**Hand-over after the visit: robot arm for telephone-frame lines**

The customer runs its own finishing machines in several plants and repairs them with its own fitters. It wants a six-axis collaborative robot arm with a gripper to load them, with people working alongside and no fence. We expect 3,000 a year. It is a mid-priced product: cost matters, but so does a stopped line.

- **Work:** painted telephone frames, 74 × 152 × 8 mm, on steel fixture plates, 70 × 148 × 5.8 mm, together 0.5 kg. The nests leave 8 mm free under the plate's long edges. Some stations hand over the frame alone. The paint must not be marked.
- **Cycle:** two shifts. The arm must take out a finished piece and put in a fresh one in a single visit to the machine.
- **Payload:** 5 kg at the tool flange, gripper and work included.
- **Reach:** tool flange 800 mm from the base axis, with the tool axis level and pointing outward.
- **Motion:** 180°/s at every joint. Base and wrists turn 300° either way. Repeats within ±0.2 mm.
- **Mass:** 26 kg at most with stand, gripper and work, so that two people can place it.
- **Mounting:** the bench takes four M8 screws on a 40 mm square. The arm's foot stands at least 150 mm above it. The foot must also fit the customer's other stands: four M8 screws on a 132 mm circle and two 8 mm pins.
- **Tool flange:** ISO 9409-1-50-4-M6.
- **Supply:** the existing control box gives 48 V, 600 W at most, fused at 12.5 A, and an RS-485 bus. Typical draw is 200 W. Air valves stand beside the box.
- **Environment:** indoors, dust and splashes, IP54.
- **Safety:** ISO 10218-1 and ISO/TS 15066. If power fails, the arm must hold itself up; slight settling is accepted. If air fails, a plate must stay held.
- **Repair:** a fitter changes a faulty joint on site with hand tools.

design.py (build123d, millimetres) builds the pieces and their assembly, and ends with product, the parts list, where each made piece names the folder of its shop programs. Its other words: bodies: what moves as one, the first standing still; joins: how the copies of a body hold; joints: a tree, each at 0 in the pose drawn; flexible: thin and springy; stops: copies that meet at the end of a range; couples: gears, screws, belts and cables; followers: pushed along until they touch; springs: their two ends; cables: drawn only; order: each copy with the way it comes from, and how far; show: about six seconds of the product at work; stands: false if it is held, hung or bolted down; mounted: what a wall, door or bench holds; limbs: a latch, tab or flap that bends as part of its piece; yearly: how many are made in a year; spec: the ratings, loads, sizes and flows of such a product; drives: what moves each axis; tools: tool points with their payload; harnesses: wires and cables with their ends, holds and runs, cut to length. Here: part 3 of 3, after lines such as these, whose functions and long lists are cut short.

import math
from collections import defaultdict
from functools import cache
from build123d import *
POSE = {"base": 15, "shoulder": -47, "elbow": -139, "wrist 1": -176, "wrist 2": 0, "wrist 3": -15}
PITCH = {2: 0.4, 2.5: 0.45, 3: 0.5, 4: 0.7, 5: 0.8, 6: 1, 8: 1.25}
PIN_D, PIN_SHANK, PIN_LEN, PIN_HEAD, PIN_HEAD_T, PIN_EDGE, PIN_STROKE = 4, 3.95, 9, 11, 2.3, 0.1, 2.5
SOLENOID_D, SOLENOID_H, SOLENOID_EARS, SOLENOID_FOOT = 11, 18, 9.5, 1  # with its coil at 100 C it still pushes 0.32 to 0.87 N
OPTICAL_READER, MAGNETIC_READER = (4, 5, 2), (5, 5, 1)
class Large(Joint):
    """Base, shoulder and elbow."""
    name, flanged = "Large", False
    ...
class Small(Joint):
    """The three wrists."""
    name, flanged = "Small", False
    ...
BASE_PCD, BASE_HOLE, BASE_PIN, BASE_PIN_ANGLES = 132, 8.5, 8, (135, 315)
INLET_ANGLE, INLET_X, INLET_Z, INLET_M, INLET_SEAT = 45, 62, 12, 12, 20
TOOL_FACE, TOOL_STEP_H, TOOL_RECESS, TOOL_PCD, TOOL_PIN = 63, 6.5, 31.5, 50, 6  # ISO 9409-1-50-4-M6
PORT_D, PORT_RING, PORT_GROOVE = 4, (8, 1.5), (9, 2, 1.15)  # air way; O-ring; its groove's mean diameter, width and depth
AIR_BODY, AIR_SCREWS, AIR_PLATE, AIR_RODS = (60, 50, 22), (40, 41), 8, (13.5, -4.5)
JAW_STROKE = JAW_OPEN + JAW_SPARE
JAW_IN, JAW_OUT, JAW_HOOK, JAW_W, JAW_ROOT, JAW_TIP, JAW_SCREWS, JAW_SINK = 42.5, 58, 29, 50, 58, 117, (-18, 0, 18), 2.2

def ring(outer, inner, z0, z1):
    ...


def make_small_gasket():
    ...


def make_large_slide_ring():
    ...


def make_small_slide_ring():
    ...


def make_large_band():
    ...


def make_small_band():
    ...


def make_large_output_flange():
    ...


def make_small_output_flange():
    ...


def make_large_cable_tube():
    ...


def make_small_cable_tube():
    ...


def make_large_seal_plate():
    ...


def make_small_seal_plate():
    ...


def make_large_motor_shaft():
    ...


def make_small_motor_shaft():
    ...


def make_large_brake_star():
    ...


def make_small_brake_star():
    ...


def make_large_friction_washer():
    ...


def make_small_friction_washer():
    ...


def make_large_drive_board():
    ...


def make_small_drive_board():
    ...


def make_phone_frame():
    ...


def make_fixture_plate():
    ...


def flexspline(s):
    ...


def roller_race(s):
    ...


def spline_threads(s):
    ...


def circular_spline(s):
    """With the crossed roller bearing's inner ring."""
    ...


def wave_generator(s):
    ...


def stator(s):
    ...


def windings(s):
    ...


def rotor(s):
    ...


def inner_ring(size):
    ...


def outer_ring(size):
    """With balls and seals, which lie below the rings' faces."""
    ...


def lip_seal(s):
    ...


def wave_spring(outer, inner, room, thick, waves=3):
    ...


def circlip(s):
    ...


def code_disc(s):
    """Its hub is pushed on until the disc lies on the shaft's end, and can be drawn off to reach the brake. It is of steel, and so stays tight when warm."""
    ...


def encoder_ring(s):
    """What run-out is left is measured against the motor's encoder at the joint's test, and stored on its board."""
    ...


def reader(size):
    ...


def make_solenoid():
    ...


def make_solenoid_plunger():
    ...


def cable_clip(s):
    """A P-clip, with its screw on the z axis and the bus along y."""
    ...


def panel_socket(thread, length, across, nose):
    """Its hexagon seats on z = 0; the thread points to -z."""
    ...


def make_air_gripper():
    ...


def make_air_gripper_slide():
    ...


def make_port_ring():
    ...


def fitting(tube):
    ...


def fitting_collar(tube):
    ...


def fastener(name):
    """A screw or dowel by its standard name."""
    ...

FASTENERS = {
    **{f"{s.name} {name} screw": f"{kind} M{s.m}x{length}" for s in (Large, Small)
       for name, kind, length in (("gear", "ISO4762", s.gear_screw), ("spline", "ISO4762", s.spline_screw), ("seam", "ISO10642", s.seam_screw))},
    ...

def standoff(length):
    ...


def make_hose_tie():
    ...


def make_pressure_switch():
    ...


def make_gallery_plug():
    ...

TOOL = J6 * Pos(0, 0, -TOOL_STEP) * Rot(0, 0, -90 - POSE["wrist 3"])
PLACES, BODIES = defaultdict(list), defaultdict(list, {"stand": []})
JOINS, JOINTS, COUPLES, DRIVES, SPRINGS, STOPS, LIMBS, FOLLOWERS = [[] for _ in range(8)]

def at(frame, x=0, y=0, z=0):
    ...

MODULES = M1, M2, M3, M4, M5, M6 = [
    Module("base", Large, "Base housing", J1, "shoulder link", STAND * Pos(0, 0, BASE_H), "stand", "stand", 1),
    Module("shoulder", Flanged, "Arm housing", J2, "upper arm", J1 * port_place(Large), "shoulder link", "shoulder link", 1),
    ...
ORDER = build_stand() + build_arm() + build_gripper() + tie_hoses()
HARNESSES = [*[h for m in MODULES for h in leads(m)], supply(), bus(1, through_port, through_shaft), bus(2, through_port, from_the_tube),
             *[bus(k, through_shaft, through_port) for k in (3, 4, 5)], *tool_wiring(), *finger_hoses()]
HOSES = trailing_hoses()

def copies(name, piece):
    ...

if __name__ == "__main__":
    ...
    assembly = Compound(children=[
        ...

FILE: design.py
        *copies("Small gasket", make_small_gasket()),  # Small gasket
        *copies("Large slide ring", make_large_slide_ring()),  # Large slide ring
        *copies("Small slide ring", make_small_slide_ring()),  # Small slide ring
        *copies("Large band", make_large_band()),  # Large band
        *copies("Small band", make_small_band()),  # Small band
        *copies("Large output flange", make_large_output_flange()),  # Large output flange
        *copies("Small output flange", make_small_output_flange()),  # Small output flange
        *copies("Large cable tube", make_large_cable_tube()),  # Large cable tube
        *copies("Small cable tube", make_small_cable_tube()),  # Small cable tube
        *copies("Large seal plate", make_large_seal_plate()),  # Large seal plate
        *copies("Small seal plate", make_small_seal_plate()),  # Small seal plate
        *copies("Large motor shaft", make_large_motor_shaft()),  # Large motor shaft
        *copies("Small motor shaft", make_small_motor_shaft()),  # Small motor shaft
        *copies("Large brake star", make_large_brake_star()),  # Large brake star
        *copies("Small brake star", make_small_brake_star()),  # Small brake star
        *copies("Large drive board", make_large_drive_board()),  # Large drive board
        *copies("Small drive board", make_small_drive_board()),  # Small drive board
        *copies("Large flexspline", flexspline(Large)),  # Large flexspline
        *copies("Small flexspline", flexspline(Small)),  # Small flexspline
        *copies("Large roller race", roller_race(Large)),  # Large roller race
        *copies("Small roller race", roller_race(Small)),  # Small roller race
        *copies("Large circular spline", circular_spline(Large)),  # Large circular spline
        *copies("Small circular spline", circular_spline(Small)),  # Small circular spline
        *copies("Large wave generator", wave_generator(Large)),  # Large wave generator
        *copies("Small wave generator", wave_generator(Small)),  # Small wave generator
        *copies("Large stator", stator(Large)),  # Large stator
        *copies("Small stator", stator(Small)),  # Small stator
        *copies("Large windings", windings(Large)),  # Large windings
        *copies("Small windings", windings(Small)),  # Small windings
        *copies("Large rotor", rotor(Large)),  # Large rotor
        *copies("Small rotor", rotor(Small)),  # Small rotor
        *copies("Large front bearing inner", inner_ring(Large.front)),  # Large front bearing inner
        *copies("Small front bearing inner", inner_ring(Small.front)),  # Small front bearing inner
        *copies("Large front bearing outer", outer_ring(Large.front)),  # Large front bearing outer
        *copies("Small front bearing outer", outer_ring(Small.front)),  # Small front bearing outer
        *copies("Large rear bearing inner", inner_ring(Large.rear)),  # Large rear bearing inner
        *copies("Small rear bearing inner", inner_ring(Small.rear)),  # Small rear bearing inner
        *copies("Large rear bearing outer", outer_ring(Large.rear)),  # Large rear bearing outer
        *copies("Small rear bearing outer", outer_ring(Small.rear)),  # Small rear bearing outer
        *copies("Large lip seal", lip_seal(Large)),  # Large lip seal
        *copies("Small lip seal", lip_seal(Small)),  # Small lip seal
        *copies("Large preload washer", wave_spring(Large.front[1] - 0.4, 0.83 * Large.front[1], Large.wave, round(Large.wave / 3, 1))),  # Large preload washer
        *copies("Small preload washer", wave_spring(Small.front[1] - 0.4, 0.83 * Small.front[1], Small.wave, round(Small.wave / 3, 1))),  # Small preload washer
        *copies("Large brake wave spring", wave_spring(Large.washer_d, Large.rear[0] + 0.3, Large.wave, *Large.clutch)),  # Large brake wave spring
        *copies("Small brake wave spring", wave_spring(Small.washer_d, Small.rear[0] + 0.3, Small.wave, *Small.clutch)),  # Small brake wave spring
        *copies("Large circlip", circlip(Large)),  # Large circlip
        *copies("Small circlip", circlip(Small)),  # Small circlip
        *copies("Large friction washer", make_large_friction_washer()),  # Large friction washer
        *copies("Small friction washer", make_small_friction_washer()),  # Small friction washer
        *copies("Large code disc", code_disc(Large)),  # Large code disc
        *copies("Small code disc", code_disc(Small)),  # Small code disc
        *copies("Large encoder ring", encoder_ring(Large)),  # Large encoder ring
        *copies("Small encoder ring", encoder_ring(Small)),  # Small encoder ring
        *copies("Large standoff", standoff(Large.standoff)),  # Large standoff
        *copies("Small standoff", standoff(Small.standoff)),  # Small standoff
        *copies("Earth washer", ring(9, 4.3, 0, 0.5)),  # Earth washer
        *copies("Optical reader", reader(OPTICAL_READER)),  # Optical reader
        *copies("Magnetic reader", reader(MAGNETIC_READER)),  # Magnetic reader
        *copies("Supply socket", panel_socket(INLET_M, 12, 15, 14)),  # Supply socket
        *copies("Tool socket", panel_socket(8, 5, 10, 9)),  # Tool socket
        *copies("Solenoid", make_solenoid()),  # Solenoid
        *copies("Solenoid plunger", make_solenoid_plunger()),  # Solenoid plunger
        *copies("Large cable clip", cable_clip(Large)),  # Large cable clip
        *copies("Small cable clip", cable_clip(Small)),  # Small cable clip
        *copies("Port ring", make_port_ring()),  # Port ring
        *copies("Air gripper", make_air_gripper()),  # Air gripper
        *copies("Air gripper slide", make_air_gripper_slide()),  # Air gripper slide
        *copies("Gallery plug", make_gallery_plug()),  # Gallery plug
        *copies("Pressure switch", make_pressure_switch()),  # Pressure switch
        *copies("Hose tie", make_hose_tie()),  # Hose tie
        *copies("Phone frame", make_phone_frame()),  # Phone frame
        *copies("Fixture plate", make_fixture_plate()),  # Fixture plate
        *copies("Fitting 4", fitting(4)),  # Fitting 4
        *copies("Fitting 4 collar", fitting_collar(4)),  # Fitting 4 collar
        *copies("Fitting 6", fitting(6)),  # Fitting 6
        *copies("Fitting 6 collar", fitting_collar(6)),  # Fitting 6 collar
        *copies("Large gear screw", fastener(FASTENERS["Large gear screw"])),  # Large gear screw
        *copies("Small gear screw", fastener(FASTENERS["Small gear screw"])),  # Small gear screw
        *copies("Large spline screw", fastener(FASTENERS["Large spline screw"])),  # Large spline screw
        *copies("Small spline screw", fastener(FASTENERS["Small spline screw"])),  # Small spline screw
        *copies("Large seam screw", fastener(FASTENERS["Large seam screw"])),  # Large seam screw
        *copies("Small seam screw", fastener(FASTENERS["Small seam screw"])),  # Small seam screw
        *copies("Stand screw", fastener(FASTENERS["Stand screw"])),  # Stand screw
        *copies("Base screw", fastener(FASTENERS["Base screw"])),  # Base screw
        *copies("Earth screw", fastener(FASTENERS["Earth screw"])),  # Earth screw
        *copies("Flange screw", fastener(FASTENERS["Flange screw"])),  # Flange screw
        *copies("Solenoid screw", fastener(FASTENERS["Solenoid screw"])),  # Solenoid screw
        *copies("Cap screw", fastener(FASTENERS["Cap screw"])),  # Cap screw
        *copies("Tool screw", fastener(FASTENERS["Tool screw"])),  # Tool screw
        *copies("Gripper screw", fastener(FASTENERS["Gripper screw"])),  # Gripper screw
        *copies("Air gripper screw", fastener(FASTENERS["Air gripper screw"])),  # Air gripper screw
        *copies("Clamp screw", fastener(FASTENERS["Clamp screw"])),  # Clamp screw
        *copies("Clip screw", fastener(FASTENERS["Clip screw"])),  # Clip screw
        *copies("Port screw", fastener(FASTENERS["Port screw"])),  # Port screw
        *copies("Jaw screw", fastener(FASTENERS["Jaw screw"])),  # Jaw screw
        *copies("Manifold screw", fastener(FASTENERS["Manifold screw"])),  # Manifold screw
        *copies("Base pin", fastener(FASTENERS["Base pin"])),  # Base pin
        *copies("Clocking pin", fastener(FASTENERS["Clocking pin"])),  # Clocking pin
        *copies("Tool pin", fastener(FASTENERS["Tool pin"])),  # Tool pin
    ])


# ---------------------------------------------------------------- product
AL, PROFILE, GREY, BLUE = "aluminium 6061-T6", "aluminium 6063-T6", "#66686a paint", "#8fc1dc plastic"
MADE = {
    "Column": (PROFILE, "aluminium"), "Stand plate": (AL, "aluminium"), "Base": (AL, "aluminium"), "Upper arm tube": (AL, "aluminium"), "Arm flange": (AL, "aluminium"),
    "Forearm tube": (AL, "aluminium"), "Tube end": (AL, "aluminium"), "Tool mount": (AL, "aluminium"), "Tool board": ("FR4", "green"),
    **{name: ("aluminium A380", GREY) for name in ("Base housing", "Arm housing", "Wrist housing", "Elbow bend")},
    "Brake pin": ("alloy steel 42CrMo4", "steel"), "Brake spring": ("spring steel", "steel"), "Cable bracket": ("PA6", "black plastic"),
    "Adapter": (AL, "aluminium"), "Gripper body": (PROFILE, "aluminium"), "Finger frame": ("acrylic", "clear"), "Soft finger": ("silicone", "#1229a0 plastic"),
    "Finger clamp": ("PA6-GF30", "black plastic"), "Jaw": (PROFILE, "black anodised"), "Manifold": (PROFILE, "aluminium"), "Port plate": (AL, "aluminium"),
    "Jaw pad": ("rubber NBR", "black rubber"),
    **{f"{size} {name}": how for size in ("Large", "Small") for name, how in {
        "cap": ("PC-ABS", BLUE), "gasket": ("foam", "#55575a plastic"), "slide ring": ("acetal (POM)", "#d8d8d4 plastic"), "band": ("rubber NBR", "black rubber"),
        "output flange": (AL, "aluminium"), "cable tube": (AL, "aluminium"), "seal plate": (AL, "aluminium"), "motor shaft": ("alloy steel 42CrMo4", "steel"),
        "brake star": ("spring steel", "steel"), "friction washer": ("phosphor bronze", "bronze"), "drive board": ("FR4", "green")}.items()}}


def bought(name, material, finish, grams, **more):
    return {"bought": name, "material": material, "finish": finish, "grams": grams, **more}


def thread(male, d, start, end, pitch=None):
    return {"male": male, "d": d, "pitch": pitch or PITCH[d], "from": list(start), "to": list(end)}

def joint_units(s, size, torque, amps, front, rear, gear_grams, motor_grams, bearing_grams, spring_grams, disc_grams):
    gear = f"strain wave reducer, hat type with crossed roller bearing, size {size}, 100 to 1, {s.rated} N m average, input bore {s.cam_d} H6"
    motor = f"frameless servo motor {s.motor_d} x {s.stack}, 48 V, {torque} N m at {amps} A and twice that for seconds, 3100 rpm"
    units = {
        "flexspline": bought(gear, "alloy steel", "steel", gear_grams[0]), "roller race": bought(gear, "bearing steel", "steel", gear_grams[1]),
        "circular spline": bought(gear, "bearing steel", "steel", gear_grams[2], threads=[thread(False, s.m, a, b) for a, b in spline_threads(s)]),
        "wave generator": bought(gear, "bearing steel", "steel", gear_grams[3]),
        "stator": bought(motor, "laminated silicon steel", "steel", motor_grams[0]), "windings": bought(motor, "copper, potted", "copper", motor_grams[1]),
        "rotor": bought(motor, "steel ring with neodymium magnets", "nickel", motor_grams[2]),
        "lip seal": bought("rotary shaft seal {} x {} x {}, nbr".format(*s.seal), "rubber NBR", "black rubber", s.seal[0] / 7),
        "preload washer": bought(f"wave spring washer for a {s.front[1]} mm bearing", "spring steel", "steel", spring_grams[0], flexible=True),
        "brake wave spring": bought(f"wave spring washer {s.rear[0]} x {s.washer_d} x {s.clutch[0]}, {s.clutch_free} high free, {s.clutch_newtons} N at {s.wave}", "spring steel", "steel", spring_grams[1], flexible=True),
        "circlip": bought(f"shaft circlip DIN 471 {s.rear[0]} x {s.clip}", "spring steel", "blackened steel", spring_grams[2], flexible=True),
        "cable clip": bought(f"P-clip for a {s.bus_d} mm bundle, heat-stabilised nylon", "PA6", "black plastic", 0.2),
        "code disc": bought(f"absolute optical encoder disc {s.disc_d} with push-on hub, bore {s.disc_bore} H6", "stainless steel 420", "chrome", disc_grams),
        "encoder ring": bought(f"magnetic absolute encoder ring {s.ring_d}, bore {s.ring_bore} H6", "steel", "blackened steel", s.ring_d / 5),
        "standoff": bought(f"male-female hexagon standoff M3 x {s.standoff} + 6", "brass", "nickel", s.standoff / 5,
                           threads=[thread(True, 3, (0, 0, 0), (0, 0, -6)), thread(False, 3, (0, 0, s.standoff), (0, 0, s.standoff - 6))])}
    for end, number, sizes in (("front", front, s.front), ("rear", rear, s.rear)):
        for which, share in (("inner", 0.35), ("outer", 0.65)):
            units[f"{end} bearing {which}"] = bought("sealed ball bearing {}, {} x {} x {}".format(number, *sizes), "bearing steel", "steel", round(share * bearing_grams[end == "rear"], 1))
    return {f"{s.name} {name}": unit for name, unit in units.items()}


SOLENOID = f"tubular push solenoid 12 V, 1.5 W without end, {SOLENOID_D} x {SOLENOID_H}, stroke {PIN_STROKE}, 0.55 N at the start and 1.5 N seated"
AIR_GRIPPER = f"wide parallel gripper with twin air cylinders, closed by its springs with 30 N and opened by 6 bar, stroke {JAW_STROKE} mm each jaw"
product = {
    "name": "Six-axis collaborative robot arm with a double soft-and-rigid gripper",
    "yearly": 3000,
    "pieces": {
        **{name: {"folder": name.lower().replace(" ", "_"), "material": material, "finish": finish, **({"flexible": True} if "slide ring" in name else {})}
           for name, (material, finish) in MADE.items()},
        # Reducer and seam screws are of class 10.9, the others A2-70. Threads in metal are set with a medium thread locker, all but the earth screw's.
        # The liquid cracks PC-ABS and acrylic, so the caps' screws and all those on the clear frames have a dry nylon patch instead, and the fittings their sealing rings alone.
        **{name: {"bought": standard, "finish": "blackened steel" if name.startswith(("Large", "Small")) else "stainless steel"} for name, standard in FASTENERS.items()},
        "Earth washer": {"bought": "DIN137 M4", "finish": "stainless steel"},
        **joint_units(Large, 25, 1.7, 12.5, 6806, 6707, (100, 470, 680, 150), (330, 190, 160), (25, 15), (1.6, 3.8, 4), 16),
        **joint_units(Small, 14, 0.42, 4.4, 6803, 6704, (35, 150, 170, 45), (69, 43, 49), (8, 6), (0.35, 1, 1.3), 8.5),
        "Solenoid": bought(SOLENOID, "steel and copper", "zinc steel", 8), "Solenoid plunger": bought(SOLENOID, "steel", "steel", 1.3),
        "Optical reader": bought("reflective absolute optical encoder chip, serial and quadrature, 3.3 V", "epoxy", "black plastic", 0.1),
        "Magnetic reader": bought("magnetic absolute encoder chip, off-axis, 3.3 V", "epoxy", "black plastic", 0.1),
        "Port ring": bought("O-ring {} x {}, nbr".format(*PORT_RING), "rubber NBR", "black rubber", 0.07),
        "Supply socket": bought("hybrid circular connector M12, panel, 63 V, 16 A: two power contacts and earth with 2.5 mm2 cups, and a screened data pair", "brass", "nickel", 20,
                                threads=[thread(True, INLET_M, (0, 0, 0), (0, 0, -12), 1)]),
        "Tool socket": bought("circular connector M8 A, 8 pins, panel, 30 V, 1.5 A", "brass", "nickel", 6, threads=[thread(True, 8, (0, 0, 0), (0, 0, -5), 1)]),
        "Air gripper": bought(AIR_GRIPPER, "aluminium", "aluminium", 160,
                              threads=[thread(False, 5, (0, AIR_BODY[1] / 2, AIR_BODY[2] / 2), (0, AIR_BODY[1] / 2 - 5.5, AIR_BODY[2] / 2))]),
        "Air gripper slide": bought(AIR_GRIPPER, "aluminium", "aluminium", 38, threads=[
            thread(False, 4, (JAW_IN, y, AIR_BODY[2] / 2 + 4), (JAW_IN - 7.2, y, AIR_BODY[2] / 2 + 4)) for y in JAW_SCREWS]),
        **{f"Fitting {tube}": bought(f"push-in air fitting M5 with wide collar, {tube} mm tube, 10 bar", "brass", "nickel", 1.5 * tube, threads=[thread(True, 5, (0, 0, 0), (0, 0, -4))])
           for tube in (4, 6)},
        **{f"Fitting {tube} collar": bought(f"push-in air fitting M5 with wide collar, {tube} mm tube, 10 bar", "pom", "#2ba3d4 plastic", 0.2) for tube in (4, 6)},
        "Pressure switch": bought("miniature pressure switch M5, 24 V, 0 to 3 bar, with cable", "stainless steel", "stainless steel", 8, threads=[thread(True, 5, (0, 0, 0), (0, 0, -4))]),
        "Hose tie": bought("nylon cable tie 2.5 wide, drawn up and cut", "PA6", "white plastic", 0.17, flexible=True),
        "Gallery plug": bought("screw plug M5 with sealing ring", "brass", "nickel", 1.5, threads=[thread(True, 5, (0, 0, 0), (0, 0, -4))]),
        "Phone frame": bought("workpiece: telephone frame", "aluminium", "#16265e paint", 40, prop=True),
        "Fixture plate": bought("workpiece: the frame's fixture plate", "stainless steel", "stainless steel", 440, prop=True)},
    "bodies": dict(BODIES), "joins": JOINS, "joints": JOINTS, "couples": COUPLES, "drives": DRIVES, "springs": SPRINGS, "stops": STOPS, "limbs": LIMBS,
    "followers": FOLLOWERS,
    "tools": [{"on": "Tool mount-1", "at": at(TOOL), "payload_kg": 5}],
    "harnesses": HARNESSES, "cables": HOSES,
    "order": ORDER,
    "show": [
        {"move": {"base": 50, "shoulder": -35, "elbow": 25, "wrist 1": 10, "wrist 3": -75}, "seconds": 1.5},
        {"move": {"wrist 3": 105, **{f"rear finger {k}": 15 for k in (1, 2, 3, 4)}}, "seconds": 1.6},
        {"move": {"shoulder": -50, "elbow": 28, "wrist 1": 22}, "seconds": 0.7},
        {"move": {"rear left jaw": -JAW_STROKE, "rear right jaw": -JAW_STROKE, **{f"rear finger {k}": -15 for k in (1, 2, 3, 4)}}, "seconds": 0.5},
        {"move": {"base": -40, "shoulder": -25, "elbow": 50, "wrist 1": -25, "wrist 2": -60}, "seconds": 1.4},
        {"move": {**{name: 0 for name in POSE}, "rear left jaw": 0, "rear right jaw": 0, **{f"rear finger {k}": 0 for k in (1, 2, 3, 4)}}, "seconds": 1.4}],
    "spec": {"grams": 18400 + 1650 + 3300, "volts": 48, "watts": 200, "ip": 54,
             "mates": [["Tool mount-1", f"PCD {TOOL_PCD}"], ["Base-1", f"PCD {BASE_PCD}"]]},
    "stands": False, "mounted": ["Column-1"]}
